**Hand-pushed dry line marker for sports fields**

**Who and why**
- Groundskeepers at schools and clubs mark pitches with chalk or marble dust, working alone.
- They need even lines at any walking pace, from one filling per bag.

**Must do**
- Take one full 22.7 kg bag; loose powder weighs as little as 1.15 kg/L.
- Lay lines 51 mm and 102 mm wide, within 6 mm, and shut off fully. The setting must stay without being held.
- Change setting with under 20 N by hand, and survive a 50 N shove if clogged.
- Carry 200 mm pegs and a 55 mm string reel.

**Size and handling**
- Filling edge at most 550 mm above ground.
- Width at most 550 mm; parked length at most 1,000 mm.
- Empty mass at most 23 kg, for a one-person lift.
- Turning the full machine on the spot takes at most 250 N at the grips.
- Grip height adjustable by at least 70 mm, within 750 to 1,050 mm.

**Must fit**
- The pneumatic wheel our dealers stock: 4.10/3.50-4, 254 mm diameter, 83 mm wide, 5/8 inch bore, 56 mm hub, sold keyed or with ball bearings.
- Our spray-paint kit: a flat, level face with two M4 screws 80 mm apart and two more 208 mm apart, 50 mm further back; and a 5 mm trigger hole in the right handle, 152 mm from the tube's end.

**Environment**
- Rain, damp sheds, abrasive dust, rough turf.

**Business**
- 1,500 a year.
- Works cost at most €190.
- We are a sheet-metal and tube shop. Money for dedicated tools covers hand-sized pieces only, and final assembly uses hand tools.

# The design

**A bag of dust below 550 mm**

The bag sets the volume: 22.7 kg at 1.15 kg/L is 19.7 L. I want some room above that, so I aim for 22 L.

The powder must slide to one outlet. A trough with walls leaning 25° from upright does that in one plane, so the body is a bent sheet between two flat sides. Walls at 75° from horizontal instead of 65° would put the rim of the same 22 L at about 540 mm, right at the limit. At 65° it stands at 463 mm. Flatter walls would be lower still, but powder hangs on them.

The 550 mm width, less two 83 mm tyres, leaves about 385 mm for hopper, gate and bearings. I make the hopper 240 mm wide, because powder at its ends has to be carried sideways to a 102 mm outlet.

Mass decides the sheet. Hopper and lid come to about 0.54 m²: 5.1 kg in 1.2 mm steel, 8.5 kg in 2 mm. My estimate for the whole machine is 20.6 kg with the thin sheet, so 2 mm would take it past 23 kg. Deck, wings and shutter, which carry concentrated loads, are 2 mm.

**Wheels that stay off the fresh line**

Two wheels would leave the operator to balance the load and hold the heading. A third wheel in the middle behind the outlet would roll over the fresh, loose line. Four wheels stand alone and steer straight, and the rear tyres leave almost 300 mm between them.

The wheelbase is 347 mm. Turning means pressing the grips down until the front lifts. The grips are 530 mm behind the rear axle, so the powder alone needs 223 N × 347 / 530 = 146 N; with the cart's own weight I estimate 220 N. With the grips in the same place, a 450 mm wheelbase would need 235 N for the powder alone.

**Feed that follows distance**

Even lines at any pace need a feed tied to the ground. A separate rotor shaft with a chain would let me choose a ratio, but it puts a chain in abrasive dust and adds cost. I put the rotor on the front axle itself, at the centre of the trough, and key both front wheels to it. It turns once per 254π = 798 mm.

Six 8 mm bars, 110 mm long, sweep the whole outlet; four slanted vanes bring powder in from the ends. If a stone jams the rotor, the wheels must skid before anything bends. With about 330 N on the front tyres and a friction of 0.57, that happens at 330 × 0.57 × 0.127 = 24 N m. On one bar's free end this is 571 N at 17 mm, or 9.7 N m, and 193 MPa in S235. That is at rest. A push at the grips shifts load forward: all 425 N on the front tyres gives 249 MPa, too much for S235. The discs must stand further apart; the vanes are still to be worked out.

The axle is 5/8 inch C45 bar, as the wheels demand. Its bronze bushes sit in the deck's flanges, 13 mm outside the hopper, and felt washers close the holes through the hopper's sides. Dust that passes the felt meets the gate's nylon bushes first, and can fall to the ground before it reaches the bronze.

**Shutting off dust with welded sheet**

A flat slide would need guides, and guides pack with powder. A curved shutter swinging about the axle needs none. Steel running close to steel would seal, but welded sheet won't hold a 1 mm gap. So the shutter stands 4.2 mm off the trough, and 5 mm felt round the outlet is squeezed into that gap.

One stepped opening gives both widths, 51 mm and then 102 mm. The shutter swings 17.6° from narrow to shut, where blank steel laps the outlet by 6.7 mm, and 15.1° the other way to wide.

A hand lever on the right upright works the gate through a rod. The rod's upper end passes through the lever into one of three notches in a fixed plate, so the rod is also the latch. A spring presses the lever in with 126 N. To free it the user pulls sideways, and the lever rocks on the edge of a 22 mm washer: 126 × 11 / 179 = 8 N at the grip. Three degrees of rock lifts the rod end 4 mm, and it needs 3.2 mm.

A 50 N shove on a stuck gate puts about 210 N into the rod at the wide notch. An 8 mm rod buckles at about 800 N; a 6 mm one at 250 N, which its offset ends would use up. In the 8 mm rod they cause about 100 MPa. The gate arm sees about 105 MPa in bending.

**Grips that rise and park**

With fixed handles the cart is about 1,150 mm long, too long to park. Hinged uprights would fix that but need a stiff joint low down, where the bending is greatest. Instead each 22 mm upper handle slides and swivels in a 25.4 mm upright. A bicycle seat-post clamp squeezes the slit tube end, which gives height adjustment and parking for one cheap bought part a side. At full height, 110 N on a grip gives about 75 MPa in the handle beside its marking hole, and about 80 MPa in the upright at the wing bolt.

The uprights bolt to the deck and to two flat wings on the hopper. The right wing carries the tray, 239 mm long inside and 61 mm wide at its mouth. The deck's top takes the paint kit's four screws; it also has a window and a stepped cut-out behind the hopper.

**Making 1,500 with small tools**

A drawn hopper would need a body-sized die, which we can't pay for. All sheet pieces are laser cut and many are bent on the brake. The hopper shell has its outlet cut in the flat, and its trough is rolled. Only small pieces get tools of their own: a form die and punch for the shutter, moulds for the grips and lever sleeve, and a steel-rule die for the felt. The shutter is pierced after forming, so its opening stays true.

The bearing bosses are drilled and reamed in line after welding, since the heat would pull them out of line. The gate's bush seats are reamed after welding too, and masked from the powder coat. Tubes are sawn, drilled and bent; the rod is bent wire. Wheels, bushes, clamps, rubber edging and fasteners are bought.

**Order of assembly**

Weld and coat the body, gate, rotor and handle frame. Press in the bushes and stick on the felt. Hold the gate under the trough, lower the rotor in, slide the drive axle through everything and bolt the rotor to it. Then come handle frame, wings, rubber edging and lid; notched plate, lever and rod; rear axle and wheels; and last clamps, handles and grips. After the bushes, hand tools suffice.

**Against the brief**

- Capacity: met, 22 L for 19.7 L.
- Line widths: the openings are 51 and 102 mm; the line on the turf is to be tested.
- Even lines: not shown. The outlet stays open when the rotor stops, so flow must be measured at rest and at several paces.
- Shut-off: to be tested; it depends on the felt, whose 0.8 mm squeeze must exceed the welded gap's error, still to be worked out.
- Setting held, under 20 N: three notches hold it. Release takes 8 N; moving the gate I estimate at under 10 N, to be tested.
- 50 N shove: holds by calculation in rod and arm; to be tested.
- Pegs and reel: met, 239 mm for 200 and 61 mm for 55, with the reel lying on the pegs.
- Filling edge: met, 465 mm over the rubber edging.
- Width: met, 463 mm over the tyres.
- Parked length: met, about 870 mm of 1,000 with the handles swivelled forward.
- Mass: 20.6 kg estimated; to be weighed.
- Turning force: about 220 N estimated, with the grips at their lowest; to be tested.
- Grip height: met, 855 to 936 mm within 750 to 1,050, an 81 mm range for 70.
- Stock wheels and paint kit: met, 5/8 inch axles, screws at 80 and 208 mm, trigger hole at 152 mm.
- Rain and dust: steel coated or plated except at the bearing journals and bush seats, a skirted lid without a gasket, bushes outside the hopper; to be tested.
- Cost: not costed; to be done against €190 before release. Stock wheels, seat-post clamps, laser-cut sheet and the rotor on the axle serve it.

Some weak spots stay open. Both front wheels drive one axle, so they scrub on curves; the buyer is to be asked about that. Only 3 mm of wing stands behind the upright's bolt hole, which needs more. The crossbars merely slip together, so the uprights rely on their bolts until a screw locks each joint. Friction alone holds the handles above their lowest setting, where a sleeve and a pin stop them; they need a stop against pulling out. The lever turns on its bolt's thread and needs a sleeve, and the open lid leans on the notched plate, which needs a buffer.

I don't accept a bare rim on the hopper: its 1.2 mm edge could cut a hand or forearm while a bag is emptied over it. Push-on rubber edging, 4.2 mm wide, covers it all round, with glue in its groove against the drag of the bag. It comes in two lengths, because the front wall leans and the other three stand upright. The lid lies on the rubber, 1.5 mm above the sheet, and its hinge is set that much higher. Only the hinge's two ears stay bare, behind the rear rim and 1.5 mm below the top of the rubber.

design.py (build123d, millimetres) builds the pieces and their assembly, and ends with product, the parts list, where each made piece names the folder of its shop programs. Its other words: bodies: what moves as one, the first standing still; joins: how the copies of a body hold; joints: a tree, each at 0 in the pose drawn; after: joints that move first; holds_by: the pair that keeps a setting, or hand, or load; stops: copies that meet at the end of a range; loops: pins that close a linkage; rolls: how it runs on the floor; springs: their two ends; order: each copy with the way it comes from, and how far; show: about six seconds of the product at work; comes_out: pulls right out; along: threaded on before the wire is fixed; in_place: wound, tied or threaded where it sits; carries: the load of its use; yearly: how many are made in a year; spec: the ratings, loads, sizes and flows of such a product; turn: leaves its place by turning. Part 1 of 2:

FILE: design.py
"""Four-wheel dry line marker, 50 lb: steel hopper, wheel-driven rotor, gate worked by a notched lever."""

from math import asin, atan2, cos, degrees, dist, hypot, radians, sin, sqrt, tan

from build123d import *


# x runs forward from the drive axle; sizes named _Y are measured from the centre plane.
RIGHT, LEFT = -1, 1
SIDES = (RIGHT, LEFT)
ON_BASE = (Align.CENTER, Align.CENTER, Align.MIN)
THIN, PLATE, FLAT, THICK = 1.2, 2, 3, 4  # sheet thicknesses
FELT, FELT_GAP = 5, 4.2  # seals, free and squeezed
CLEAR = {4: 4.5, 5: 5.5, 6: 6.6, 8: 9}  # clearance holes

# Wheels and axles
AXLE_Z, WHEELBASE, WHEEL_Y = 127, 347, 190
RIM_T, RIM_R, RIM_DEPTH, RIM_FLOOR_R, RIM_BOWL, RIM_BEND = 1.5, 58, 34, 25, 23, 5
SEAT_R = 51  # bead seat of a 4 inch tyre
TYRE_RIBS, VALVE_D, VALVE_R = 90, 8, 38
HUB_D, HUB_Y, HUB_L = 34, 206, 56
BEARING_D, BEARING_PROUD, RACE_D, RACE_L = 22, 1.5, 26, 48
AXLE_D, AXLE_BORE = 15.875, 15.93  # 5/8 inch bright bar, and the 0.627 inch bore of stock wheels and bronze bushes for it
AXLE_Y, THREAD_D, END_CHAMFER = 227, 12, 1.3
SHOULDER_Y = HUB_Y + 0.5  # the nuts take 40 N m: the front ones seat on this shoulder, the rear ones clamp bearings, spacers and deck
KEY_W, KEY_L, KEY_Y, KEYWAY_DEPTH = 4.76, 32, 178, 2.75  # 3/16 inch parallel key, ANSI B17.1
BUSH_D, BUSH_L, GATE_BUSH_L, BUSH_FLANGE_D, BUSH_FLANGE = 19.05, 15.9, 6.4, 25.4, 3.2  # flanged bushes 5/8 x 3/4 inch
GATE_BUSH_BORE = 16.1  # the nylon bushes run free on the axle when pressed in and damp; their seats are reamed and bare
BEARING_BOSS_D, BEARING_BOSS_L = 25, 14  # welded into the deck, well outside the powder
SEAL_HOLE, SEAL_D = 18, 32  # the axle's way through the hopper's side, and the felt washer over it
PIPE_D, PIPE_WALL = 21.3, 2.3  # for spacers and rotor

# Hopper and lid
HOPPER_Y, HOPPER_TOP, WALL_ANGLE = 120, 463, 25  # symmetric about the drive axle, with a level rim
TROUGH_R = 50  # about the drive axle
KNEE_Z = 436  # the rear wall rises upright from here, ahead of the lid's hinge
EDGING, EDGING_LIP = 1.5, 7  # rubber on the rim: its thickness, and how far it reaches down the sheet
LID_Z = HOPPER_TOP + EDGING  # the lid lies on the rubber
LID_X, LID_GAP, LID_SKIRT, LID_REAR_SKIRT = 218, 8, 18, 8
SKIRT_NOTCH = (6, 3)  # wide and deep: the rear skirt passes the hinge ears
HINGE_X, HINGE_Z, HINGE_EAR_R = -208, 456.5, 6.5  # the ears end level with the sheet's rim, under the rubber
DISC_SPRING_H = 2.1  # three in series, drawn 0.75 mm by the hinge nuts to some 500 N, which brakes the lid with 2 N m
LID_Y = HOPPER_Y + LID_GAP + THIN

# Deck
DECK_Y, DECK_TOP, DECK_FLANGE, DECK_REAR = 134, 146, 42, -408
DECK_WINDOWS = [(-310, -206, 76), (-165, -110, 25), (-116, -50, 53)]  # from x, to x, half width
DECK_HOLES = [(-172, 40), (-222, 104)]  # for a paint kit
DECK_FRONT = -26  # the top is welded round the hopper this far; the flanges run on as cheeks for the axle

# Wings and tray
WING_OUTLINE = [(-477, 384), (-415, 409), (-141, 409), (-94, 308), (-450, 308)]
WING_SCREWS = [(-147, 385), (-112, 322)]
WING_HOLES = [(-404, 393, 6), (-377, 385, 3)]
TRAY_X, TRAY_Z, TRAY_L, TRAY_W, TRAY_H, TRAY_HEM, TRAY_LAP = -322, 321, 244, 68, 74, 7, 32

# Handle frame; sizes named _AT are measured up the upright from its foot bolt
POST_D, TUBE_WALL, LEAN, FOOT_X = 25.4, 1.5, 19.5, -378
POST_Y = HOPPER_Y - POST_D / 2
FOOT_AT, KNOB_AT, PIVOT_AT, TOP_AT, CORNER_AT = -16, 244, 564, 726, 823
POST_BOLTS = {RIGHT: [(0, 8), (KNOB_AT, 8), (PIVOT_AT, 6)], LEFT: [(0, 8), (KNOB_AT, 8)]}  # place, thread
CROSS_AT = (287, 534)  # the upper crossbar lies behind the notched plate
CROSS_SEAM_Y, CROSS_PLUG, COPE_LAND = 62, 50, 6
CRUSH_D, CRUSH_HOLE = 12, 12.3  # a sleeve through the outer wall keeps each bolt from crushing the tube
SLIT_W, SLIT_L, CLAMP_H, CLAMP_LIP = 3, 28, 14, 1
CLAMP_AT = TOP_AT + CLAMP_LIP - CLAMP_H / 2
CAM_AT, CAM_OPEN, KNOB_SCREW_L, WING_NUT_H = (20, 17), -100, 45, 13
HANDLE_D, HANDLE_R, HANDLE_BEND, HANDLE_REACH, SPLAY = 22, 66, 82.5, 279, 9
HANDLE_IN = TOP_AT - PIVOT_AT - CRUSH_D / 2  # at its lowest the right handle stands on the pivot's sleeve, the left on a pin
PIN_D, PIN_L = 5, 28  # spring pin ISO 8752, drawn as closed by its hole; its chamfers lie outside both walls
PIN_AT = TOP_AT - HANDLE_IN - PIN_D / 2
MARK_D, MARK_AT = 3, 70  # from the handle's foot: a hole that comes into view at the highest safe setting
TRIGGER_HOLE_D, TRIGGER_HOLE_AT = 5, 152  # from the handle's end
GRIP_D, GRIP_BORE, GRIP_L, GRIP_END, GRIP_RIBS, GRIP_PITCH = 28, 21, 102, 4, 6, 4.6

# Lever, rod and gate; angles run anticlockwise from +x as seen from the right
NOTCH_PLATE_R, NOTCH_PLATE_BACK, PLATE_SCREW_R = 72, 10, 64
WELD_NUT_HEX, WELD_NUT_H = 9, 3.2  # they keep the plate's screws out of the handle's way
LEVER_ANGLE, NOTCH_STEP, LEVER_ROD_R, LEVER_ROCK = 50, 46, 65, 3
LEVER_SWING = (-NOTCH_STEP - 6, NOTCH_STEP + 0.5)  # between the stop tabs; at the upper one the rod drops into the shut notch
TAB_W, TAB_H = 11, 24  # stop tabs; they still catch the lever when it is rocked until its hole binds, at 7 to 10 degrees
LEVER_W, LEVER_L, LEVER_HEEL, LEVER_HOLE = 24, 190, 13, 6.4
LEVER_JOGGLE, LEVER_CRANK = (15, 33, -5), (86, 114, 25)  # from, to, step outward; the crank gives the fingers room beside the clamp
BOSS_HEX, BOSS_L, THRUST_D, THRUST_T = 22, 7, 22, 2  # a broad nut, and on it the washer on whose edge the lever rocks
SLEEVE_L, SLEEVE_WALL, LEVER_NOSE, LEVER_TIP_W = 44, 1.4, 24, 13
SPRING_D, SPRING_WIRE, SPRING_L, SPRING_FREE = 12, 2, 19, 23.5  # 126 N, so the lever leaves a notch with 8 N at its grip
ROD_D, ROD_R, ROD_Y, ROD_HOLE = 8, 12, 147, 8.6
ROD_LEGS, COTTER_D, COTTER_AT, RING_AT = (24, 22), 2, 18.1, 13.3  # upper and lower end; places from the rod's long axis
ARM_ANGLE, ARM_ROD_R, ARM_L, ARM_W, ARM_JOGGLE = 68.5, 171, 181, 25, (130, 148, 6)
GATE_Y, SHUTTER_R = HOPPER_Y + FELT_GAP, TROUGH_R + FELT_GAP  # the gate touches only felt, and clears the hopper's seams
SHUTTER_SPAN, EAR_R, EAR_HUB_R, WIPER_SPAN, WIPER_L = 72, 60, 17, 32, 126
NARROW, WIDE, OUTLET_SPAN, OPENING_SPAN, OPENING_SHIFT = 51, 102, 10, 15, 2  # line widths; the rest in degrees

# Rotor: it stands a jam until both wheels skid, at 24 N m
ROTOR_L, DISC_Y, BAR_D, BAR_L, BAR_R, BARS = 216, 36, 8, 110, 42, 6
VANE_R, VANE_SPAN, VANE_ROOT, VANE_SAG, VANE_SLANT, VANE_Y = 45, 60, 18, 2, 30, (72, 96)

# Standard parts by thread size
HEX = {5: 8, 6: 10, 8: 13, 12: 18}
BOLT_HEAD = {6: 4, 8: 5.3}
NUT = {5: (4.7, 6.2), 6: (5.2, 7), 8: (6.8, 9.2), 12: (10.8, 14.4)}  # hexagon, overall
WASHER = {6: (6.4, 12, 1.6), 8: (8.4, 16, 1.6), 12: (13, 24, 3)}
PAN_HEAD = {4: (8, 3.1), 5: (9.5, 3.7), 6: (12, 4.6)}


def polar(r, angle, centre=(0, 0)):
    return centre[0] + r * cos(radians(angle)), centre[1] + r * sin(radians(angle))


def wall_x(z):
    """Half the hopper's length at the height z."""
    return TROUGH_R / cos(radians(WALL_ANGLE)) + (z - AXLE_Z) * tan(radians(WALL_ANGLE))


def on_post(at):
    return polar(at, 90 + LEAN, (FOOT_X, AXLE_Z))


AXLE, PIVOT = (0, AXLE_Z), on_post(PIVOT_AT)
ROD_TOP, ROD_FOOT = polar(LEVER_ROD_R, LEVER_ANGLE, PIVOT), polar(ARM_ROD_R, ARM_ANGLE, AXLE)
ROD_L = dist(ROD_TOP, ROD_FOOT)
ROD_ANGLE = degrees(atan2(ROD_FOOT[1] - ROD_TOP[1], ROD_FOOT[0] - ROD_TOP[0]))

# The lid swings back, inboard of the lever, until it leans on the notched plate, across the mouth of the middle notch
LID_OPEN = degrees(atan2(PIVOT[1] - HINGE_Z, PIVOT[0] - HINGE_X) - asin((NOTCH_PLATE_R - 0.2 + LID_Z + THIN - HINGE_Z) / dist(PIVOT, (HINGE_X, HINGE_Z))))

# The stacks on the wing and on the lever's pivot bolt
WING_Y = HOPPER_Y + PLATE
PLATE_Y = HOPPER_Y + WELD_NUT_H + FLAT
LEVER_Y = PLATE_Y + BOSS_L + THRUST_T
SPRING_Y = LEVER_Y + FLAT


def bent(points, t, radius=None):
    """Section of sheet t thick, bent along the corner points of its middle line."""
    with BuildSketch() as section:
        with BuildLine():
            FilletPolyline(*points, radius=radius or 1.5 * t)
        trace(line_width=t)
    return section.sketch


def sector(r, start, end):
    with BuildSketch() as wedge:
        with BuildLine():
            Polyline(polar(r, start), (0, 0), polar(r, end))
            CenterArc((0, 0), r, start, end - start)
        make_face()
    return wedge.sketch


def tube(d, wall, length):
    with BuildPart() as piece:
        with BuildSketch():
            Circle(d / 2)
            Circle(d / 2 - wall, mode=Mode.SUBTRACT)
        extrude(amount=length)
    return piece.part


def cross_hole(d, z):
    """A drill along y through a round piece that stands on z."""
    return Solid.make_cylinder(d / 2, 2 * HUB_D, Plane((0, -HUB_D, z), z_dir=(0, 1, 0)))


# ---- Body


def hopper_outline():
    """The hopper's outer contour about the drive axle."""
    top, knee = HOPPER_TOP - AXLE_Z, KNEE_Z - AXLE_Z
    with BuildSketch() as outline:
        with BuildLine():
            trough = CenterArc((0, 0), TROUGH_R, 180 + WALL_ANGLE, 180 - 2 * WALL_ANGLE)
            Polyline(trough @ 1, (wall_x(HOPPER_TOP), top), (-wall_x(KNEE_Z), top), (-wall_x(KNEE_Z), knee), trough @ 0)
        make_face()
    return outline.sketch


def make_hopper_shell():
    inset = THIN / 2 / cos(radians(WALL_ANGLE))
    apex = (0, (inset - wall_x(AXLE_Z)) / tan(radians(WALL_ANGLE)))
    knee_x, front_z = wall_x(KNEE_Z) - THIN / 2, HOPPER_TOP - THIN / 2 * sin(radians(WALL_ANGLE))
    line = [(-knee_x, HOPPER_TOP - AXLE_Z), (-knee_x, apex[1] + knee_x / tan(radians(WALL_ANGLE))), apex, (wall_x(front_z) - inset, front_z - AXLE_Z)]
    with BuildPart() as shell:
        add(bent(line, THIN, (1.5 * THIN, TROUGH_R - THIN / 2)))
        extrude(amount=HOPPER_Y - THIN, both=True)
        with BuildSketch():  # outlet
            add(sector(EAR_R, 270 - OUTLET_SPAN / 2, 270 + OUTLET_SPAN / 2))
        extrude(amount=WIDE / 2, both=True, mode=Mode.SUBTRACT)
    return shell.part


def make_hopper_side():
    with BuildPart() as side:
        with BuildSketch():
            add(hopper_outline())
            with Locations((HINGE_X, HINGE_Z - AXLE_Z)):
                Circle(HINGE_EAR_R)
                Rectangle(2 * HINGE_EAR_R, 2 * HINGE_EAR_R, align=(Align.MIN, Align.CENTER))
        extrude(amount=THIN)
        Hole(SEAL_HOLE / 2)
        with Locations((HINGE_X, HINGE_Z - AXLE_Z)):
            Hole(CLEAR[5] / 2)
        with Locations([(x, z - AXLE_Z) for x, z in WING_SCREWS]):
            Hole(CLEAR[6] / 2)
    return side.part


def make_deck():
    y, top = DECK_Y - PLATE / 2, DECK_TOP - AXLE_Z - PLATE / 2
    foot = DECK_TOP - AXLE_Z - DECK_FLANGE
    with BuildPart() as deck:
        with BuildSketch(Plane.YZ.offset(DECK_REAR)):
            add(bent([(-y, foot), (-y, top), (y, top), (y, foot)], PLATE))
        extrude(amount=DECK_FRONT - DECK_REAR)
        fillet(deck.edges().filter_by(Axis.Y).group_by(Axis.Z)[0].group_by(Axis.X)[0], 8)
        with BuildSketch(*(Plane.XZ.offset(s * y) for s in SIDES)):  # cheeks
            Circle(-foot)
            with Locations((DECK_FRONT, foot)):
                Rectangle(-DECK_FRONT, DECK_FLANGE - 3 * PLATE, align=Align.MIN)
        extrude(amount=PLATE / 2, both=True)
        with BuildSketch(Plane.XY.offset(top)):
            for x0, x1, half in [*DECK_WINDOWS, (-wall_x(DECK_TOP), 0, HOPPER_Y + 0.2)]:
                with Locations(((x0 + x1) / 2, 0)):
                    RectangleRounded(x1 - x0, 2 * half, 3 if x1 else 0.2)
            with Locations([(x, s * y) for x, y in DECK_HOLES for s in SIDES]):
                Circle(CLEAR[4] / 2)
            with Locations([(FOOT_X - top * tan(radians(LEAN)), s * POST_Y) for s in SIDES]):  # for the uprights
                SlotOverall(POST_D + 7, POST_D + 2)
        extrude(amount=PLATE, both=True, mode=Mode.SUBTRACT)
        with BuildSketch(Plane.XZ):
            for x, d in ((0, BEARING_BOSS_D + 0.2), (-WHEELBASE, AXLE_D + 0.4), (FOOT_X, CLEAR[8])):
                with Locations((x, 0)):
                    Circle(d / 2)
        extrude(amount=DECK_Y, both=True, mode=Mode.SUBTRACT)
    return deck.part


def make_bearing_boss():
    with BuildPart() as boss:
        Cylinder(BEARING_BOSS_D / 2, BEARING_BOSS_L, align=ON_BASE)
        with Locations((0, 0, BEARING_BOSS_L)):
            CounterSinkHole(BUSH_D / 2, BUSH_D / 2 + 0.5, counter_sink_angle=90)
    return boss.part


def make_lid():
    x, y, top = LID_X - THIN / 2, LID_Y - THIN / 2, THIN / 2
    foot, rear_foot = THIN - LID_SKIRT, THIN - LID_REAR_SKIRT
    with BuildPart() as lid:
        with BuildSketch(Plane.YZ):
            add(bent([(-y, foot), (-y, top), (y, top), (y, foot)], THIN))
        extrude(amount=LID_X - 2 * THIN, both=True)
        with BuildSketch(Plane.XZ):
            add(bent([(-x, rear_foot), (-x, top), (x, top), (x, foot)], THIN))
        extrude(amount=LID_Y - 2 * THIN, both=True)
        fillet(lid.edges().filter_by(Axis.Y).group_by(Axis.Z)[0].filter_by(lambda e: e.length < PLATE), 3)
        with Locations([(-x, s * HOPPER_Y, rear_foot) for s in SIDES]):
            Box(2 * THIN, *SKIRT_NOTCH, align=ON_BASE, mode=Mode.SUBTRACT)
        with BuildSketch(Plane.XZ), Locations((HINGE_X, HINGE_Z - LID_Z)):
            Circle(CLEAR[5] / 2)
        extrude(amount=LID_Y, both=True, mode=Mode.SUBTRACT)
    return lid.part


def make_wing():
    """About the upper bolt of the upright."""
    x0, z0 = on_post(KNOB_AT)
    with BuildPart() as wing:
        with BuildSketch() as outline:
            Polygon([(x - x0, z - z0) for x, z in WING_OUTLINE[::-1]], align=None)
            fillet(outline.vertices(), 7)
        extrude(amount=PLATE)
        Hole(CLEAR[8] / 2)
        for x, z, d in [*WING_HOLES, *((x, z, CLEAR[6]) for x, z in WING_SCREWS)]:
            with Locations((x - x0, z - z0)):
                Hole(d / 2)
    return wing.part


def make_tray():
    """A folded box: hems on the long walls, and laps from the outer wall round the ends."""
    x, y, floor = TRAY_L / 2 - THIN / 2, TRAY_W / 2 - THIN / 2, THIN / 2
    end, inside, hem_r = x - THIN - 0.1, TRAY_L / 2 - 3 * THIN - 0.1, THIN
    top = TRAY_H - hem_r - THIN / 2
    with BuildPart() as tray:
        with BuildSketch(Plane.YZ):
            add(bent([(-y, top), (-y, floor), (y, floor), (y, top)], THIN))
            with BuildLine() as hem:
                turn = CenterArc((y - hem_r, top), hem_r, 0, 180)
                Line(turn @ 1, (y - 2 * hem_r, TRAY_H - TRAY_HEM))
                mirror(about=Plane.YZ)
            trace(hem.edges(), THIN)
        extrude(amount=inside, both=True)
        with BuildSketch(Plane.XZ):
            add(bent([(-end, TRAY_H), (-end, floor), (end, floor), (end, TRAY_H)], THIN))
        extrude(amount=TRAY_W / 2 - 2 * THIN, both=True)
        with BuildSketch(Plane.XY.offset(4 * THIN)):
            add(bent([(-x, TRAY_LAP - y), (-x, -y), (x, -y), (x, TRAY_LAP - y)], THIN))
        extrude(amount=top - 6 * THIN)
    return tray.part


# ---- Gate and its control


def joggled(outline, *joggles):
    """A flat bar of that outline; each joggle steps it aside between two places along x."""
    line, z = [(-LEVER_L, FLAT / 2)], FLAT / 2
    for start, end, step in joggles:
        line += [(start, z), (end, z + step)]
        z += step
    with BuildPart() as bar:
        with BuildSketch(Plane.XZ):
            add(bent([*line, (2 * LEVER_L, z)], FLAT, 2.5 * FLAT))
        extrude(amount=2 * EAR_R, both=True)
        extrude(outline, EAR_R, both=True, mode=Mode.INTERSECT)
    return bar.part


def ear_outline(seat):
    with BuildSketch() as outline:
        add(sector(EAR_R, 265 - SHUTTER_SPAN / 2, 275 + SHUTTER_SPAN / 2))
        Circle(EAR_HUB_R)
        fillet(outline.vertices().sort_by(Axis.Y)[:4], 3)
        Circle(seat / 2, mode=Mode.SUBTRACT)
    return outline.sketch


def make_gate_ear(seat=BUSH_D):
    with BuildPart() as ear:
        extrude(ear_outline(seat), FLAT)
    return ear.part


def make_gate_arm(seat=BUSH_D):
    with BuildSketch() as outline:
        add(ear_outline(seat), rotation=-ARM_ANGLE)
        with Locations((EAR_HUB_R - 6, 0)):
            Rectangle(ARM_L - EAR_HUB_R + 6, ARM_W, align=(Align.MIN, Align.CENTER))
        fillet(outline.vertices().group_by(Axis.X)[-1], 2)
        with Locations((ARM_ROD_R, 0)):
            Circle(ROD_HOLE / 2, mode=Mode.SUBTRACT)
    return joggled(outline.sketch, ARM_JOGGLE)


# The shutter's stepped opening, seen from below
OPENING_X = [SHUTTER_R * sin(radians(OPENING_SHIFT + (k - 0.5) * OPENING_SPAN)) for k in range(3)]
OPENING = [(OPENING_X[k], s * width / 2) for s in SIDES for k, width in ((0, NARROW), (1, NARROW), (1, WIDE), (2, WIDE))[::-s]]


def make_shutter():
    with BuildPart() as shutter:
        with BuildSketch():
            add(sector(SHUTTER_R + PLATE, 270 - SHUTTER_SPAN / 2, 270 + SHUTTER_SPAN / 2))
            Circle(SHUTTER_R, mode=Mode.SUBTRACT)
        extrude(amount=GATE_Y, both=True)
        with BuildSketch(Plane.XZ):
            Polygon(OPENING, align=None)
        extrude(amount=EAR_R, mode=Mode.SUBTRACT)
    return shutter.part


def make_wiper():
    """Felt round the outlet, on which the shutter slides."""
    with BuildPart() as wiper:
        with BuildSketch():
            add(sector(TROUGH_R + FELT, 270 - WIPER_SPAN / 2, 270 + WIPER_SPAN / 2))
            Circle(TROUGH_R, mode=Mode.SUBTRACT)
        extrude(amount=WIPER_L / 2, both=True)
        extrude(sector(EAR_R, 270 - OUTLET_SPAN / 2, 270 + OUTLET_SPAN / 2), WIDE / 2, both=True, mode=Mode.SUBTRACT)
    return wiper.part


def make_notched_plate():
    """y runs up the upright."""
    middle, tab_r = LEVER_ANGLE - LEAN, NOTCH_PLATE_R + 1.5 * FLAT + 0.5
    with BuildPart() as plate:
        with BuildSketch() as outline:
            Circle(NOTCH_PLATE_R)
            with PolarLocations(LEVER_ROD_R + ROD_D, 3, middle - NOTCH_STEP, 3 * NOTCH_STEP):
                SlotCenterToCenter(2 * ROD_D, ROD_HOLE, mode=Mode.SUBTRACT)
            split(bisect_by=Plane.YZ.offset(-NOTCH_PLATE_BACK))
            fillet(outline.vertices().filter_by(lambda v: abs(hypot(v.X, v.Y) - NOTCH_PLATE_R) < 0.01), 2)
        extrude(amount=FLAT)
        for s, swing in zip(SIDES, LEVER_SWING):  # each tab stands edge on to the lever
            with BuildSketch(Rot(0, 0, middle + swing) * Pos(0, s * (LEVER_W + TAB_W) / 2) * Rot(90, 0, 0)):
                add(bent([(PLATE_SCREW_R, FLAT / 2), (tab_r, FLAT / 2), (tab_r, TAB_H)], FLAT))
            extrude(amount=TAB_W / 2, both=True)
        Hole(CLEAR[6] / 2)
        with GridLocations(0, 2 * PLATE_SCREW_R, 1, 2):
            Hole(CLEAR[4] / 2)
    return plate.part


def lever_outline(start, grow=0):
    """The lever from x = start to its tapered tip at x = 0."""
    half, tip = LEVER_W / 2, LEVER_TIP_W / 2
    with BuildSketch() as outline:
        with BuildLine():
            Polyline((start, 0), (start, half + grow), (-LEVER_NOSE, half + grow))
            TangentArc((-LEVER_NOSE, half + grow), (grow, tip + grow), tangent=(1, 0))
            Line((grow, tip + grow), (grow, 0))
            mirror(about=Plane.XZ)
        make_face()
        fillet(outline.vertices().group_by(Axis.X)[-1], 4 + grow)
    return outline.sketch


def make_lever():
    with BuildSketch() as outline:
        with Locations((LEVER_L, 0)):
            add(lever_outline(-LEVER_L - LEVER_HEEL))
        fillet(outline.vertices().group_by(Axis.X)[0], 2)
        Circle(LEVER_HOLE / 2, mode=Mode.SUBTRACT)
        with Locations((LEVER_ROD_R, 0)):
            Circle(ROD_HOLE / 2, mode=Mode.SUBTRACT)
    return joggled(outline.sketch, LEVER_JOGGLE, LEVER_CRANK)


def make_lever_sleeve():
    with BuildPart() as sleeve:
        extrude(lever_outline(-SLEEVE_L, SLEEVE_WALL), FLAT / 2 + SLEEVE_WALL, both=True)
        fillet(sleeve.edges().filter_by(Plane.XY).filter_by(lambda e: e.center().X > 1 - SLEEVE_L), SLEEVE_WALL)
        extrude(lever_outline(-SLEEVE_L, -0.4), FLAT / 2 - 0.04, both=True, mode=Mode.SUBTRACT)  # stretched 3% onto the lever
    return sleeve.part

def make_rod():
    """The upper end reaches through the lever into a notch."""
    with BuildPart() as rod:
        with BuildLine(Plane.XZ):
            FilletPolyline((0, -ROD_LEGS[0]), (0, 0), (ROD_L, 0), (ROD_L, -ROD_LEGS[1]), radius=ROD_R)
        with BuildSketch(Plane.XY.offset(-ROD_LEGS[0])):
            Circle(ROD_D / 2)
        sweep()
        add([Pos(x, 0, 0) * cross_hole(COTTER_D, -COTTER_AT) for x in (0, ROD_L)], mode=Mode.SUBTRACT)
    return rod.part

def make_pivot_boss():
    with BuildPart() as boss:
        with BuildSketch():
            RegularPolygon(BOSS_HEX / 2, 6, major_radius=False)
        extrude(amount=BOSS_L)
        Hole(6 / 2)  # M6
    return boss.part


def make_spring():
    return tube(SPRING_D, SPRING_WIRE, SPRING_L)


# ---- Rotor


def make_rotor_sleeve():
    with BuildPart() as sleeve:
        Cylinder(PIPE_D / 2, ROTOR_L)
        Hole(PIPE_D / 2 - PIPE_WALL)
        add(cross_hole(CLEAR[6], 0), mode=Mode.SUBTRACT)
    return sleeve.part


def make_rotor_disc():
    with BuildPart() as disc:
        Cylinder(BAR_R, THICK)
        Hole(PIPE_D / 2 + 0.1)
        with PolarLocations(BAR_R, BARS):
            Hole(BAR_D / 2 + 0.1)
    return disc.part


def make_rotor_bar():
    with BuildPart() as bar:
        Cylinder(BAR_D / 2, BAR_L)
    return bar.part


def make_vane():
    """Its hollow root sits aslant on the sleeve."""
    root = PIPE_D / 2 + 0.1
    with BuildPart() as vane:
        with BuildSketch() as outline:
            with BuildLine():
                tip = CenterArc((0, 0), VANE_R, 90 - VANE_SPAN / 2, VANE_SPAN)
                seat = ThreePointArc((VANE_ROOT / 2, root - VANE_SAG), (0, root), (-VANE_ROOT / 2, root - VANE_SAG))
                Line(tip @ 0, seat @ 0)
                Line(tip @ 1, seat @ 1)
            make_face()
            fillet(outline.vertices().group_by(Axis.Y)[-1], 3)
        extrude(amount=THICK / 2, both=True)
    return vane.part


# ---- Running gear


# Half an axle as (radius, length), from its shoulder to its M12 end
AXLE_END = [(AXLE_D / 2, SHOULDER_Y - 0.3), (AXLE_D / 2 - 0.3, SHOULDER_Y), (THREAD_D / 2, SHOULDER_Y), (THREAD_D / 2, AXLE_Y - END_CHAMFER), (THREAD_D / 2 - END_CHAMFER, AXLE_Y)]
KEYWAY = Plane.XZ.offset(KEYWAY_DEPTH - AXLE_D / 2)  # its floor


def make_rear_axle():
    with BuildPart() as axle:
        with BuildSketch(Plane.XZ):
            Polygon((0, 0), (AXLE_D / 2, 0), *AXLE_END, (0, AXLE_Y), align=None)
        revolve(axis=Axis.Z)
        mirror(about=Plane.XY)
    return axle.part


def make_drive_axle():
    with BuildPart() as axle:
        add(make_rear_axle())
        add([Pos(0, 0, s * KEY_Y) * make_key() for s in SIDES], mode=Mode.SUBTRACT)
        add(cross_hole(6, 0), mode=Mode.SUBTRACT)  # M6 for the rotor
    return axle.part


# Diameter, wall and length
WHEEL_SPACER = (PIPE_D, PIPE_WALL, HUB_Y - HUB_L - BEARING_PROUD - DECK_Y)
AXLE_SLEEVE = (PIPE_D, PIPE_WALL, 2 * (DECK_Y - PLATE))
FOOT_SPACER = (16, 3.5, DECK_Y - PLATE - HOPPER_Y)
CRUSH_SLEEVE = (CRUSH_D, TUBE_WALL, round(POST_D / 2 + sqrt((POST_D / 2 - TUBE_WALL) ** 2 - (CRUSH_D / 2) ** 2), 2))


def make_wheel_spacer():
    return tube(*WHEEL_SPACER)


def make_axle_sleeve():
    """Between the deck's flanges, so that the axle nuts clamp solid metal."""
    return tube(*AXLE_SLEEVE)


# ---- Handles


def make_foot_spacer():
    return tube(*FOOT_SPACER)


def make_crush_sleeve():
    return tube(*CRUSH_SLEEVE)


def upright(side):
    """z = 0 at the foot bolt; the top is slit on the inner side, and in front, under the clamp's gap."""
    with BuildPart() as post:
        add(Pos(0, 0, FOOT_AT) * tube(POST_D, TUBE_WALL, TOP_AT - FOOT_AT))
        for at, d in POST_BOLTS[side]:
            add(cross_hole(CLEAR[d], at), mode=Mode.SUBTRACT)
            with BuildSketch(Plane.XZ), Locations((0, at)):
                Circle(CRUSH_HOLE / 2)
            extrude(amount=-side * POST_D, mode=Mode.SUBTRACT)
        for plane, way in ((Plane.XZ, side), (Plane.YZ, 1)):
            with BuildSketch(plane), Locations((0, TOP_AT)):
                SlotOverall(2 * SLIT_L, SLIT_W, rotation=90)
            extrude(amount=way * POST_D, mode=Mode.SUBTRACT)
    return post.part


def make_left_upright():
    with BuildPart() as post:
        add(upright(LEFT))
        add(cross_hole(PIN_D, PIN_AT), mode=Mode.SUBTRACT)
    return post.part


def make_right_upright():
    with BuildPart() as post:
        add(upright(RIGHT))
        with BuildSketch(Plane.XZ), Locations((0, PIVOT_AT - PLATE_SCREW_R), (0, PIVOT_AT + PLATE_SCREW_R)):
            Circle(CLEAR[4] / 2)  # under the weld nuts
        extrude(amount=POST_D, mode=Mode.SUBTRACT)
    return post.part


CROSS_TUBE_L, CROSS_SPIGOT_L = POST_Y + CROSS_SEAM_Y, POST_Y - CROSS_SEAM_Y + CROSS_PLUG


def coped(d, length):
    """Tube along x, coped to the upright that stands on z."""
    with BuildPart() as bar:
        with BuildSketch(Plane.YZ.offset(COPE_LAND)):
            Circle(d / 2)
            Circle(d / 2 - TUBE_WALL, mode=Mode.SUBTRACT)
        extrude(amount=length - COPE_LAND)
        Cylinder(POST_D / 2, 2 * d, mode=Mode.SUBTRACT)
    return bar.part


def make_cross_tube():
    return coped(POST_D, CROSS_TUBE_L)


def make_cross_spigot():
    return coped(HANDLE_D, CROSS_SPIGOT_L)


HANDLE_RISE = CORNER_AT - TOP_AT
TRIGGER_HOLE = polar(HANDLE_REACH - TRIGGER_HOLE_AT, 90 + HANDLE_BEND, (0, HANDLE_RISE))
HANDLE_END = Pos(0, 0, HANDLE_RISE) * Rot(0, -HANDLE_BEND, 0) * Pos(0, 0, HANDLE_REACH)


def make_left_handle():
    """z = 0 at the top of the upright."""
    with BuildPart() as handle:
        with BuildLine(Plane.XZ):
            FilletPolyline((0, -HANDLE_IN), (0, HANDLE_RISE), polar(HANDLE_REACH, 90 + HANDLE_BEND, (0, HANDLE_RISE)), radius=HANDLE_R)
        with BuildSketch(Plane.XY.offset(-HANDLE_IN)):
            Circle(HANDLE_D / 2)
            Circle(HANDLE_D / 2 - TUBE_WALL, mode=Mode.SUBTRACT)
        sweep()
        with BuildSketch(Plane.YZ), Locations((0, MARK_AT - HANDLE_IN)):
            Circle(MARK_D / 2)
        extrude(amount=-HANDLE_D, mode=Mode.SUBTRACT)
    return handle.part


def make_right_handle():
    with BuildPart() as handle:
        add(make_left_handle())
        with BuildSketch(Plane.XZ), Locations(TRIGGER_HOLE):
            Circle(TRIGGER_HOLE_D / 2)
        extrude(amount=HANDLE_D, mode=Mode.SUBTRACT)
    return handle.part


def make_grip():
    """z = 0 at the end of the tube."""
    mouth = GRIP_END - GRIP_L
    with BuildPart() as grip:
        with BuildSketch(Plane.XZ) as section:
            with Locations((0, mouth)):
                Rectangle(GRIP_D / 2, GRIP_L, align=Align.MIN)
            fillet(section.vertices().group_by(Axis.X)[-1].sort_by(Axis.Y)[-1], 9)
            with Locations([(GRIP_D / 2, mouth + GRIP_PITCH * (k + 0.8)) for k in range(GRIP_RIBS)]):
                Ellipse(1, 1.3, mode=Mode.SUBTRACT)
        revolve(axis=Axis.Z)
        with Locations((0, 0, mouth)):
            Cylinder(GRIP_BORE / 2, -mouth, align=ON_BASE, mode=Mode.SUBTRACT)
    return grip.part


# ---- Bought parts


def make_tyre():
    """4.10/3.50-4 tyre with ribbed shoulders and a sawtooth tread; drawn solid, without its tube and air"""
    bead, heel = RIM_DEPTH - RIM_T / 2, RIM_BEND - RIM_T / 2
    with BuildPart() as carcass:
        with BuildSketch(Plane.XZ):
            with BuildLine():
                FilletPolyline((SEAT_R, 0), (SEAT_R, bead), (RIM_R + 1, bead), radius=heel)
                ThreePointArc((RIM_R + 1, bead), (80, 41), (98, 39.5))
                Polyline((98, 39.5), (99.5, 40.5), (102, 39), (107, 37), (120, 27), (AXLE_Z, 9), (AXLE_Z, 0))
                mirror(about=Plane.XZ)
            make_face()
        revolve(axis=Axis.Z)
    shoulders = [Pos(114.5, 0, s * 32.5) * Rot(0, s * 38, 0) * Box(22, 3.6, 7) for s in SIDES]
    sipes = [Pos(r, 0, s * z) * Rot(25, 0, 0) * Box(6, 7.4, 2.6) for s in SIDES for r, z in ((AXLE_Z, 5), (124, 16))]
    return carcass.part - [place * groove for place in PolarLocations(0, TYRE_RIBS) for groove in shoulders + sipes]


def make_rim():
    """Two dishes, back to back; z points outward."""
    seat = SEAT_R - RIM_T / 2
    with BuildPart() as rim:
        with BuildSketch(Plane.XZ):
            add(bent([(HUB_D / 2, RIM_T / 2), (RIM_FLOOR_R, RIM_T / 2), (seat, RIM_BOWL), (seat, RIM_DEPTH), (RIM_R, RIM_DEPTH)], RIM_T, (12, 12, RIM_BEND)))
        revolve(axis=Axis.Z)
        mirror(about=Plane.XY)
        add(make_valve(VALVE_D - 0.3), mode=Mode.SUBTRACT)
    return rim.part


def make_valve(d=VALVE_D):  # on the wheel's inner side
    return Pos(VALVE_R, 0, -VALVE_D) * shank(d, RIM_DEPTH - VALVE_D)


def hub(bore):
    """z = 0 is the inner face."""
    with BuildPart() as piece:
        Cylinder(HUB_D / 2, HUB_L, align=ON_BASE)
        chamfer(piece.edges().filter_by(GeomType.CIRCLE), 0.5)
        Hole(bore / 2)
    return piece.part


def make_drive_hub():
    with BuildPart() as keyed:
        add(hub(AXLE_BORE))
        Box(KEY_W + 0.04, AXLE_D / 2 - KEYWAY_DEPTH + KEY_W + 0.2, HUB_L, align=(Align.CENTER, Align.MIN, Align.MIN), mode=Mode.SUBTRACT)
    return keyed.part


def make_rear_hub():
    with BuildPart() as free:
        add(hub(BEARING_D + 0.1))
        with Locations((0, 0, HUB_L / 2)):
            Cylinder(RACE_D / 2 + 0.05, RACE_L + 0.1, mode=Mode.SUBTRACT)
    return free.part


def make_wheel_bearing():
    """What stands still in a rear wheel: two sealed bearings' inner rings and the tube between them, as one"""
    with BuildPart() as inner:
        with Locations((0, 0, HUB_L / 2)):
            Cylinder(BEARING_D / 2, HUB_L + 2 * BEARING_PROUD)
            Cylinder(RACE_D / 2, RACE_L)
        Hole(AXLE_BORE / 2)
    return inner.part


def make_key():
    """As it lies in an axle that stands on z."""
    with BuildPart() as key:
        with BuildSketch(KEYWAY):
            SlotOverall(KEY_L, KEY_W, rotation=90)
        extrude(amount=-KEY_W)
    return key.part


def make_felt_washer():
    return tube(SEAL_D, (SEAL_D - AXLE_D) / 2 + 0.2, FELT)


def edging(keep):
    """Push-on rubber round the hopper's rim, about the drive axle; cut along the front wall's slant, 10 mm behind it."""
    foot, top = HOPPER_TOP - EDGING_LIP - AXLE_Z, LID_Z - AXLE_Z
    with BuildPart() as rubber:
        for grow, mode in ((EDGING, Mode.ADD), (-THIN - EDGING, Mode.SUBTRACT)):
            rear = -wall_x(KNEE_Z) - grow
            front = [(wall_x(AXLE_Z + z) + grow / cos(radians(WALL_ANGLE)), z) for z in (foot, top)]
            with BuildSketch():
                Polygon((rear, foot), *front, (rear, top), align=None)
            extrude(amount=HOPPER_Y + grow, both=True, mode=mode)
        add([make_hopper_shell(), *[Pos(0, 0, z) * make_hopper_side() for z in (-HOPPER_Y, HOPPER_Y - THIN)]], mode=Mode.SUBTRACT)
        split(bisect_by=Plane((*polar(TROUGH_R - 10, -WALL_ANGLE), 0), z_dir=(*polar(1, -WALL_ANGLE), 0)), keep=keep)
    return rubber.part


def make_hopper_edging():
    """Along the sides and the rear."""
    return edging(Keep.BOTTOM)


def make_front_edging():
    return edging(Keep.TOP)


def make_clamp():
    """Split collar with its bolt and adjusting nut: it closes the upright's slit end onto the handle, which its lip clears."""
    with BuildPart() as clamp:
        with BuildSketch():
            Circle(POST_D / 2 + 3)
            with Locations((CAM_AT[0] - 2, 0)):
                RectangleRounded(17, 19, 3)
            Circle(POST_D / 2 - CLAMP_LIP, mode=Mode.SUBTRACT)
            with Locations((CAM_AT[0], 0)):
                Rectangle(20, SLIT_W, mode=Mode.SUBTRACT)
        extrude(amount=CLAMP_H / 2, both=True)
        add(Pos(0, 0, TOP_AT - CLAMP_AT) * shank(POST_D, CLAMP_H), mode=Mode.SUBTRACT)
        with Locations(Pos(CAM_AT[0], 0, 0) * Rot(90, 0, 0)):
            Cylinder(2.5, 19)
            with Locations((0, 0, 9.5)):
                Cylinder(5.5, 5.5, align=ON_BASE)
            with Locations((0, 0, 15)):
                Cylinder(2.5, 4, mode=Mode.SUBTRACT)
    return clamp.part


def make_clamp_lever():
    with BuildPart() as cam:
        with BuildSketch():
            with Locations(CAM_AT):
                Circle(7.5)
            SlotArc(Edge.make_three_point_arc((CAM_AT[0], 21), (-10, 19), (-32, 8)), 4)
        extrude(amount=CLAMP_H / 2 - 1, both=True)
    return cam.part


def make_bush(length, bore):
    """z = 0 under the flange."""
    with BuildPart() as bush:
        Cylinder(BUSH_FLANGE_D / 2, BUSH_FLANGE, align=ON_BASE)
        with Locations((0, 0, BUSH_FLANGE - length)):
            Cylinder(BUSH_D / 2 + 0.025, length, align=ON_BASE)  # 0.752 inch, in a 3/4 inch seat
        Hole(bore / 2)
    return bush.part


def hexagon(d, height):
    with BuildPart() as head:
        with BuildSketch():
            RegularPolygon(HEX[d] / 2, 6, major_radius=False)
        extrude(amount=height)
        with BuildPart(mode=Mode.INTERSECT) as crown:
            Cylinder(0.6 * HEX[d], height, align=ON_BASE)
            chamfer(crown.edges().filter_by(GeomType.CIRCLE), 0.1 * HEX[d])
    return head.part


def shank(d, length):
    return Solid.make_cylinder(d / 2, length, Plane.XY.offset(-length))


def make_bolt(d, length):
    with BuildPart() as bolt:
        add([hexagon(d, BOLT_HEAD[d]), shank(d, length)])
    return bolt.part


def make_pan_screw(d, length):
    across, high = PAN_HEAD[d]
    with BuildPart() as screw:
        Cylinder(across / 2, high, align=ON_BASE)
        fillet(screw.edges().sort_by(Axis.Z)[-1], 0.55 * high)
        add(shank(d, length))
        with BuildSketch(Plane.XY.offset(high)):
            Rectangle(d, d / 5)
            Rectangle(d / 5, d)
        extrude(amount=-high / 2, mode=Mode.SUBTRACT)
    return screw.part


def make_lock_nut(d):
    with BuildPart() as nut:
        add(hexagon(d, NUT[d][0]))
        with Locations((0, 0, NUT[d][0])):
            Cone(0.47 * HEX[d], 0.4 * HEX[d], NUT[d][1] - NUT[d][0], align=ON_BASE)
        Hole(d / 2)
    return nut.part


def make_weld_nut():
    with BuildPart() as nut:
        with BuildSketch():
            RegularPolygon(WELD_NUT_HEX / 2, 6, major_radius=False)
        extrude(amount=WELD_NUT_H)
        Hole(4 / 2)  # M4
    return nut.part


def make_washer(d):
    bore, outside, thick = WASHER[d]
    return tube(outside, (outside - bore) / 2, thick)


def make_thrust_washer():
    return tube(THRUST_D, (THRUST_D - CLEAR[6]) / 2, THRUST_T)


def make_wing_nut():
    with BuildPart() as nut:
        Cone(8, 6, WING_NUT_H, align=ON_BASE)
        with BuildSketch(Plane.XZ) as wings:
            Polygon((5, 2), (20, 13), (20, 20.8), (12, 20.8), (5, 10), align=None)
            fillet(wings.vertices().sort_by(Axis.X)[-3:], 3.5)
            mirror(about=Plane.YZ)
        extrude(amount=1.6, both=True)
        Hole(4)
    return nut.part


def make_knob_screw():
    with BuildPart() as knob:
        Cylinder(12.5, 16, align=ON_BASE)
        fillet(knob.edges().sort_by(Axis.Z)[-1], 2)
        with PolarLocations(15, 7):
            Hole(4)
        add(shank(8, KNOB_SCREW_L))
    return knob.part


def make_hinge_spacer():
    return tube(12, 3.4, LID_GAP)


def make_disc_spring():  # a stack 2.85 high when free; drawn as one ring of its fitted height
    return tube(12, 3.4, DISC_SPRING_H)


def make_spring_pin():
    return tube(PIN_D, 1, PIN_L)


def make_rod_ring():
    return tube(ROD_D + 5, 2.5, 1.3)


def make_tube_plug():
    with BuildPart() as plug:
        Cylinder(POST_D / 2 - TUBE_WALL + 0.03, 9, align=ON_BASE)  # its ribs as squeezed in the tube
        add(shank(POST_D, 3))
        with Locations((0, 0, 9)):
            Hole(POST_D / 2 - 2 * TUBE_WALL, 9)
    return plug.part


def make_split_pin():  # half-round wire drawn square
    with BuildPart() as pin:
        with BuildSketch():
            Rectangle(1.4, ROD_D + 1.4)
            with Locations((0, ROD_D / 2 + 2)):
                Circle(1.9)
                Circle(1.1, mode=Mode.SUBTRACT)
            with Locations((0, -ROD_D / 2 - 0.4)):  # the legs, opened
                Rectangle(7, 0.7)
        extrude(amount=0.7, both=True)
    return pin.part


# ---- Places


def across(side, at, y):
    """At (x, z), y from the centre plane on that side, with z pointing outward."""
    return Pos(at[0], side * y, at[1]) * Rot(-90 * side, 0, 0)


def inward(side, at, y):
    return across(side, at, y) * Rot(180, 0, 0)


def facing(at, y, turn=0):
    """At (x, z) and y, with z toward the right-hand side and x turned up by the angle."""
    return Pos(at[0], y, at[1]) * Rot(90, 0, turn)


def post(side, at=0):
    return Pos(FOOT_X, side * POST_Y, AXLE_Z) * Rot(0, -LEAN, 0) * Pos(0, 0, at)


def handle(side):
    return post(side, TOP_AT) * Rot(0, 0, -side * SPLAY)


REAR, FOOT, KNOB, HINGE = (-WHEELBASE, AXLE_Z), on_post(0), on_post(KNOB_AT), (HINGE_X, HINGE_Z)
POST_INSIDE_Y = POST_Y - POST_D / 2
BEARING_BOSS_Y, REAR_WASHER_Y = DECK_Y - PLATE, HUB_Y + BEARING_PROUD
PLATE_SCREWS = [on_post(PIVOT_AT + s * PLATE_SCREW_R) for s in SIDES]

if __name__ == "__main__":
    hopper_side, wing, rim, tyre, grip = make_hopper_side(), make_wing(), make_rim(), make_tyre(), make_grip()
    bar, vane, cross_tube, spigot = make_rotor_bar(), make_vane(), make_cross_tube(), make_cross_spigot()
    nut = {d: make_lock_nut(d) for d in NUT}
    washer = {d: make_washer(d) for d in WASHER}
    wheels = [across(s, at, WHEEL_Y) for at in (AXLE, REAR) for s in SIDES]
    axle_washers = [across(s, at, y) for at, y in ((AXLE, SHOULDER_Y), (REAR, REAR_WASHER_Y)) for s in SIDES]
    rotor, lever, rod = facing(AXLE, 0), facing(PIVOT, -LEVER_Y, LEVER_ANGLE), facing(ROD_TOP, -ROD_Y, ROD_ANGLE)
    assembly = Compound(children=[
        facing(AXLE, 0) * make_hopper_shell(),  # Hopper shell-1
        *[facing(AXLE, y) * hopper_side for y in (THIN - HOPPER_Y, HOPPER_Y)],  # Hopper side
        Pos(0, 0, AXLE_Z) * make_deck(),  # Deck-1
        facing(AXLE, 0) * make_hopper_edging(),  # Hopper edging-1
        facing(AXLE, 0) * make_front_edging(),  # Front edging-1
        Pos(0, 0, LID_Z) * make_lid(),  # Lid-1
        *[across(s, HINGE, HOPPER_Y) * make_hinge_spacer() for s in SIDES],  # Hinge spacer
        *[across(s, HINGE, LID_Y) * make_pan_screw(5, 20) for s in SIDES],  # Hinge screw
        *[inward(s, HINGE, HOPPER_Y - THIN) * make_disc_spring() for s in SIDES],  # Disc spring
        *[inward(s, HINGE, HOPPER_Y - THIN - DISC_SPRING_H) * nut[5] for s in SIDES],  # Hinge nut
        *[facing(KNOB, y) * wing for y in (-HOPPER_Y, WING_Y)],  # Wing
        Pos(TRAY_X, -WING_Y - TRAY_W / 2, TRAY_Z) * make_tray(),  # Tray-1
        *[across(s, at, WING_Y) * make_pan_screw(6, 16) for s in SIDES for at in WING_SCREWS],  # Wing screw
        *[inward(s, at, HOPPER_Y - THIN) * washer[6] for s in SIDES for at in WING_SCREWS],  # Washer M6
        *[inward(s, at, HOPPER_Y - THIN - WASHER[6][2]) * nut[6] for s in SIDES for at in WING_SCREWS],  # Lock nut M6
        facing(AXLE, -GATE_Y, ARM_ANGLE) * make_gate_arm(),  # Gate arm-1

        facing(AXLE, GATE_Y + FLAT) * make_gate_ear(),  # Gate ear-1
        facing(AXLE, 0) * make_shutter(),  # Shutter-1
        facing(AXLE, 0) * make_wiper(),  # Wiper-1
        *[across(s, AXLE, HOPPER_Y) * make_felt_washer() for s in SIDES],  # Felt washer
        *[across(s, AXLE, GATE_Y + FLAT) * make_bush(GATE_BUSH_L, GATE_BUSH_BORE) for s in SIDES],  # Gate bush
        *[across(s, AXLE, BEARING_BOSS_Y) * make_bearing_boss() for s in SIDES],  # Bearing boss
        *[across(s, AXLE, BEARING_BOSS_Y + BEARING_BOSS_L) * make_bush(BUSH_L, AXLE_BORE) for s in SIDES],  # Bush
        rotor * make_drive_axle(),  # Drive axle-1
        rotor * make_rotor_sleeve(),  # Rotor sleeve-1
        *[rotor * Pos(0, 0, -s * DISC_Y) * make_rotor_disc() for s in SIDES],  # Rotor disc
        *[rotor * Pos(*polar(BAR_R, 360 / BARS * k)) * bar for k in range(BARS)],  # Rotor bar
        *[rotor * Pos(0, 0, -s * y) * Rot(0, 0, 180 * k) * Rot(0, s * VANE_SLANT, 0) * vane for s in SIDES for k, y in enumerate(VANE_Y)],  # Vane
        Pos(0, 0, AXLE_Z + PIPE_D / 2) * make_bolt(6, 25),  # Rotor bolt-1
        *[facing(AXLE, s * KEY_Y) * make_key() for s in SIDES],  # Key
        *[facing(AXLE, s * (HUB_Y - HUB_L / 2) + HUB_L / 2) * make_drive_hub() for s in SIDES],  # Drive hub
        *[across(s, REAR, HUB_Y - HUB_L) * make_rear_hub() for s in SIDES],  # Rear hub
        *[wheel * rim for wheel in wheels],  # Rim
        *[wheel * tyre for wheel in wheels],  # Tyre
        *[wheel * make_valve() for wheel in wheels],  # Valve
        facing(REAR, 0) * make_rear_axle(),  # Rear axle-1
        facing(REAR, DECK_Y - PLATE) * make_axle_sleeve(),  # Axle sleeve-1
        *[across(s, REAR, DECK_Y) * make_wheel_spacer() for s in SIDES],  # Wheel spacer

        *[across(s, REAR, HUB_Y - HUB_L) * make_wheel_bearing() for s in SIDES],  # Wheel bearing
        *[place * washer[12] for place in axle_washers],  # Axle washer
        *[place * Pos(0, 0, WASHER[12][2]) * nut[12] for place in axle_washers],  # Axle nut
        post(RIGHT) * make_right_upright(),  # Right upright-1
        post(LEFT) * make_left_upright(),  # Left upright-1
        *[post(LEFT, at) * Rot(0, 0, -90) * cross_tube for at in CROSS_AT],  # Cross tube
        *[post(RIGHT, at) * Rot(0, 0, 90) * spigot for at in CROSS_AT],  # Cross spigot
        *[post(s, FOOT_AT) * make_tube_plug() for s in SIDES],  # Tube plug
        *[inward(s, on_post(at), HOPPER_Y) * make_crush_sleeve() for s in SIDES for at, d in POST_BOLTS[s]],  # Crush sleeve
        *[across(s, FOOT, HOPPER_Y) * make_foot_spacer() for s in SIDES],  # Foot spacer
        *[across(s, FOOT, DECK_Y) * make_bolt(8, 55) for s in SIDES],  # Foot bolt
        *[inward(s, at, POST_INSIDE_Y) * washer[8] for at in (FOOT, KNOB) for s in SIDES],  # Washer M8
        *[inward(s, FOOT, POST_INSIDE_Y - WASHER[8][2]) * nut[8] for s in SIDES],  # Lock nut M8
        *[across(s, KNOB, WING_Y) * make_knob_screw() for s in SIDES],  # Knob screw
        *[inward(s, KNOB, POST_INSIDE_Y - WASHER[8][2]) * Rot(0, 0, s * (90 + LEAN)) * make_wing_nut() for s in SIDES],  # Wing nut
        inward(LEFT, on_post(PIN_AT), POST_Y + PIN_L / 2) * make_spring_pin(),  # Spring pin-1
        *[post(s, CLAMP_AT) * make_clamp() for s in SIDES],  # Clamp
        *[post(s, CLAMP_AT) * make_clamp_lever() for s in SIDES],  # Clamp lever
        handle(RIGHT) * make_right_handle(),  # Right handle-1
        handle(LEFT) * make_left_handle(),  # Left handle-1
        *[handle(s) * HANDLE_END * grip for s in SIDES],  # Grip
        *[facing(at, -HOPPER_Y, LEAN) * make_weld_nut() for at in PLATE_SCREWS],  # Weld nut
        facing(PIVOT, FLAT - PLATE_Y, LEAN) * make_notched_plate(),  # Notched plate-1
        *[across(RIGHT, at, PLATE_Y) * make_pan_screw(4, 6) for at in PLATE_SCREWS],  # Plate screw
        inward(RIGHT, PIVOT, POST_INSIDE_Y - WASHER[6][2]) * make_bolt(6, 75),  # Pivot bolt-1
        *[across(RIGHT, PIVOT, y) * washer[6] for y in (POST_INSIDE_Y - WASHER[6][2], HOPPER_Y, HOPPER_Y + WASHER[6][2], SPRING_Y + SPRING_L)],  # Washer M6
        across(RIGHT, PIVOT, SPRING_Y + SPRING_L + WASHER[6][2]) * nut[6],  # Lock nut M6-5
        across(RIGHT, PIVOT, PLATE_Y) * make_pivot_boss(),  # Pivot boss-1
        across(RIGHT, PIVOT, PLATE_Y + BOSS_L) * make_thrust_washer(),  # Thrust washer-1
        across(RIGHT, PIVOT, SPRING_Y) * make_spring(),  # Spring-1
        lever * make_lever(),  # Lever-1
        lever * Pos(LEVER_L, 0, FLAT / 2 + LEVER_JOGGLE[2] + LEVER_CRANK[2]) * make_lever_sleeve(),  # Lever sleeve-1
        rod * make_rod(),  # Rod-1
        *[rod * Pos(x, 0, -RING_AT) * make_rod_ring() for x in (0, ROD_L)],  # Rod ring
        *[rod * Pos(x, 0, -COTTER_AT) * Rot(0, 0, 180) * make_split_pin() for x in (0, ROD_L)],  # Split pin
    ])

GREEN, WHITE, SILVER, ZINC = "#046a3d paint", "#e8e9f0 paint", "#c9ccd4 paint", "zinc steel"
SHEET, STEEL = "steel DC01", "mild steel S235"
MADE = {
    (SHEET, GREEN): ["Hopper shell", "Hopper side", "Deck", "Lid", "Wing", "Tray", "Gate arm", "Gate ear", "Shutter"],
    (STEEL, GREEN): ["Bearing boss"],
    ("structural steel S355", ZINC): ["Lever"],
    (STEEL, SILVER): ["Right upright", "Left upright", "Cross tube", "Cross spigot", "Right handle", "Left handle"],
    (STEEL, ZINC): ["Notched plate", "Rod", "Rotor sleeve", "Rotor disc", "Rotor bar", "Vane", "Wheel spacer", "Axle sleeve", "Foot spacer", "Crush sleeve", "Pivot boss"],
    ("steel C45", ZINC): ["Drive axle", "Rear axle"],
    ("stainless steel 304", "stainless steel"): ["Spring"],
    ("rubber EPDM", "black rubber"): ["Grip", "Lever sleeve"],
    ("felt", "grey felt"): ["Wiper"],
}
STANDARD = {
    "Hinge screw": "ISO7045 M5x20", "Hinge nut": "ISO7040 M5", "Wing screw": "ISO7045 M6x16", "Washer M6": "ISO7089 M6",
    "Lock nut M6": "ISO7040 M6", "Pivot bolt": "ISO4017 M6x75", "Foot bolt": "ISO4017 M8x55", "Washer M8": "ISO7089 M8",
    "Lock nut M8": "ISO7040 M8", "Axle nut": "ISO7040 M12", "Plate screw": "ISO7045 M4x6", "Rotor bolt": "ISO4017 M6x25",
}
WHEEL = {"bought": "pneumatic wheel 4.10/3.50-4 with tube, 5/8 inch bore: keyed hub in front, ball bearings behind", "material": "steel", "finish": WHITE}
RUBBER = {"material": "rubber", "finish": "black rubber"}
QUICK_RELEASE = {"bought": "quick-release seat-post clamp 25.4 mm", "material": "aluminium", "finish": "aluminium"}


def copies(name, *numbers):
    return [f"{name}-{n}" for n in numbers]


def at_y(at, y=0):
    return [at[0], y, at[1]]


def put(names, way, travel):
    return {"put": names, "from": list(way), "travel": travel}


def each_side(*names):
    """Steps that put each pair on from the outside; a name stands with its travel, negative from the inside."""
    return [put([f"{name}-{n}"], [0, s if travel > 0 else -s, 0], abs(travel)) for name, travel in names for n, s in enumerate(SIDES, 1)]


def wheel(n):
    return [HUBS[n - 1], f"Rim-{n}", f"Tyre-{n}", f"Valve-{n}"]


def set_lever(notch):
    return [{"move": ROCKED, "seconds": 0.15}, {"move": {"lever": notch, **ROCKED}, "seconds": 0.5}, {"move": {"lever": notch, "lever rock": 0}, "seconds": 0.15}]


HUBS = [*copies("Drive hub", 1, 2), *copies("Rear hub", 1, 2)]
BAR_COPIES, VANE_COPIES = copies("Rotor bar", *range(1, BARS + 1)), copies("Vane", 1, 2, 3, 4)
UP, DOWN, OUT, IN = [0, 0, 1], [0, 0, -1], [0, -1, 0], [0, 1, 0]
POST_UP = at_y(polar(1, 90 + LEAN))
HANDLES = ("Right handle-1", "Left handle-1")
UPRIGHTS = ("Right upright-1", "Left upright-1")
HANDLE_SWING = (-59, 273)  # until it meets the other handle
ROCKED = {"lever rock": LEVER_ROCK}

product = {
    "name": "Four-wheel dry line marker, 50 lb",
    "yearly": 1500,
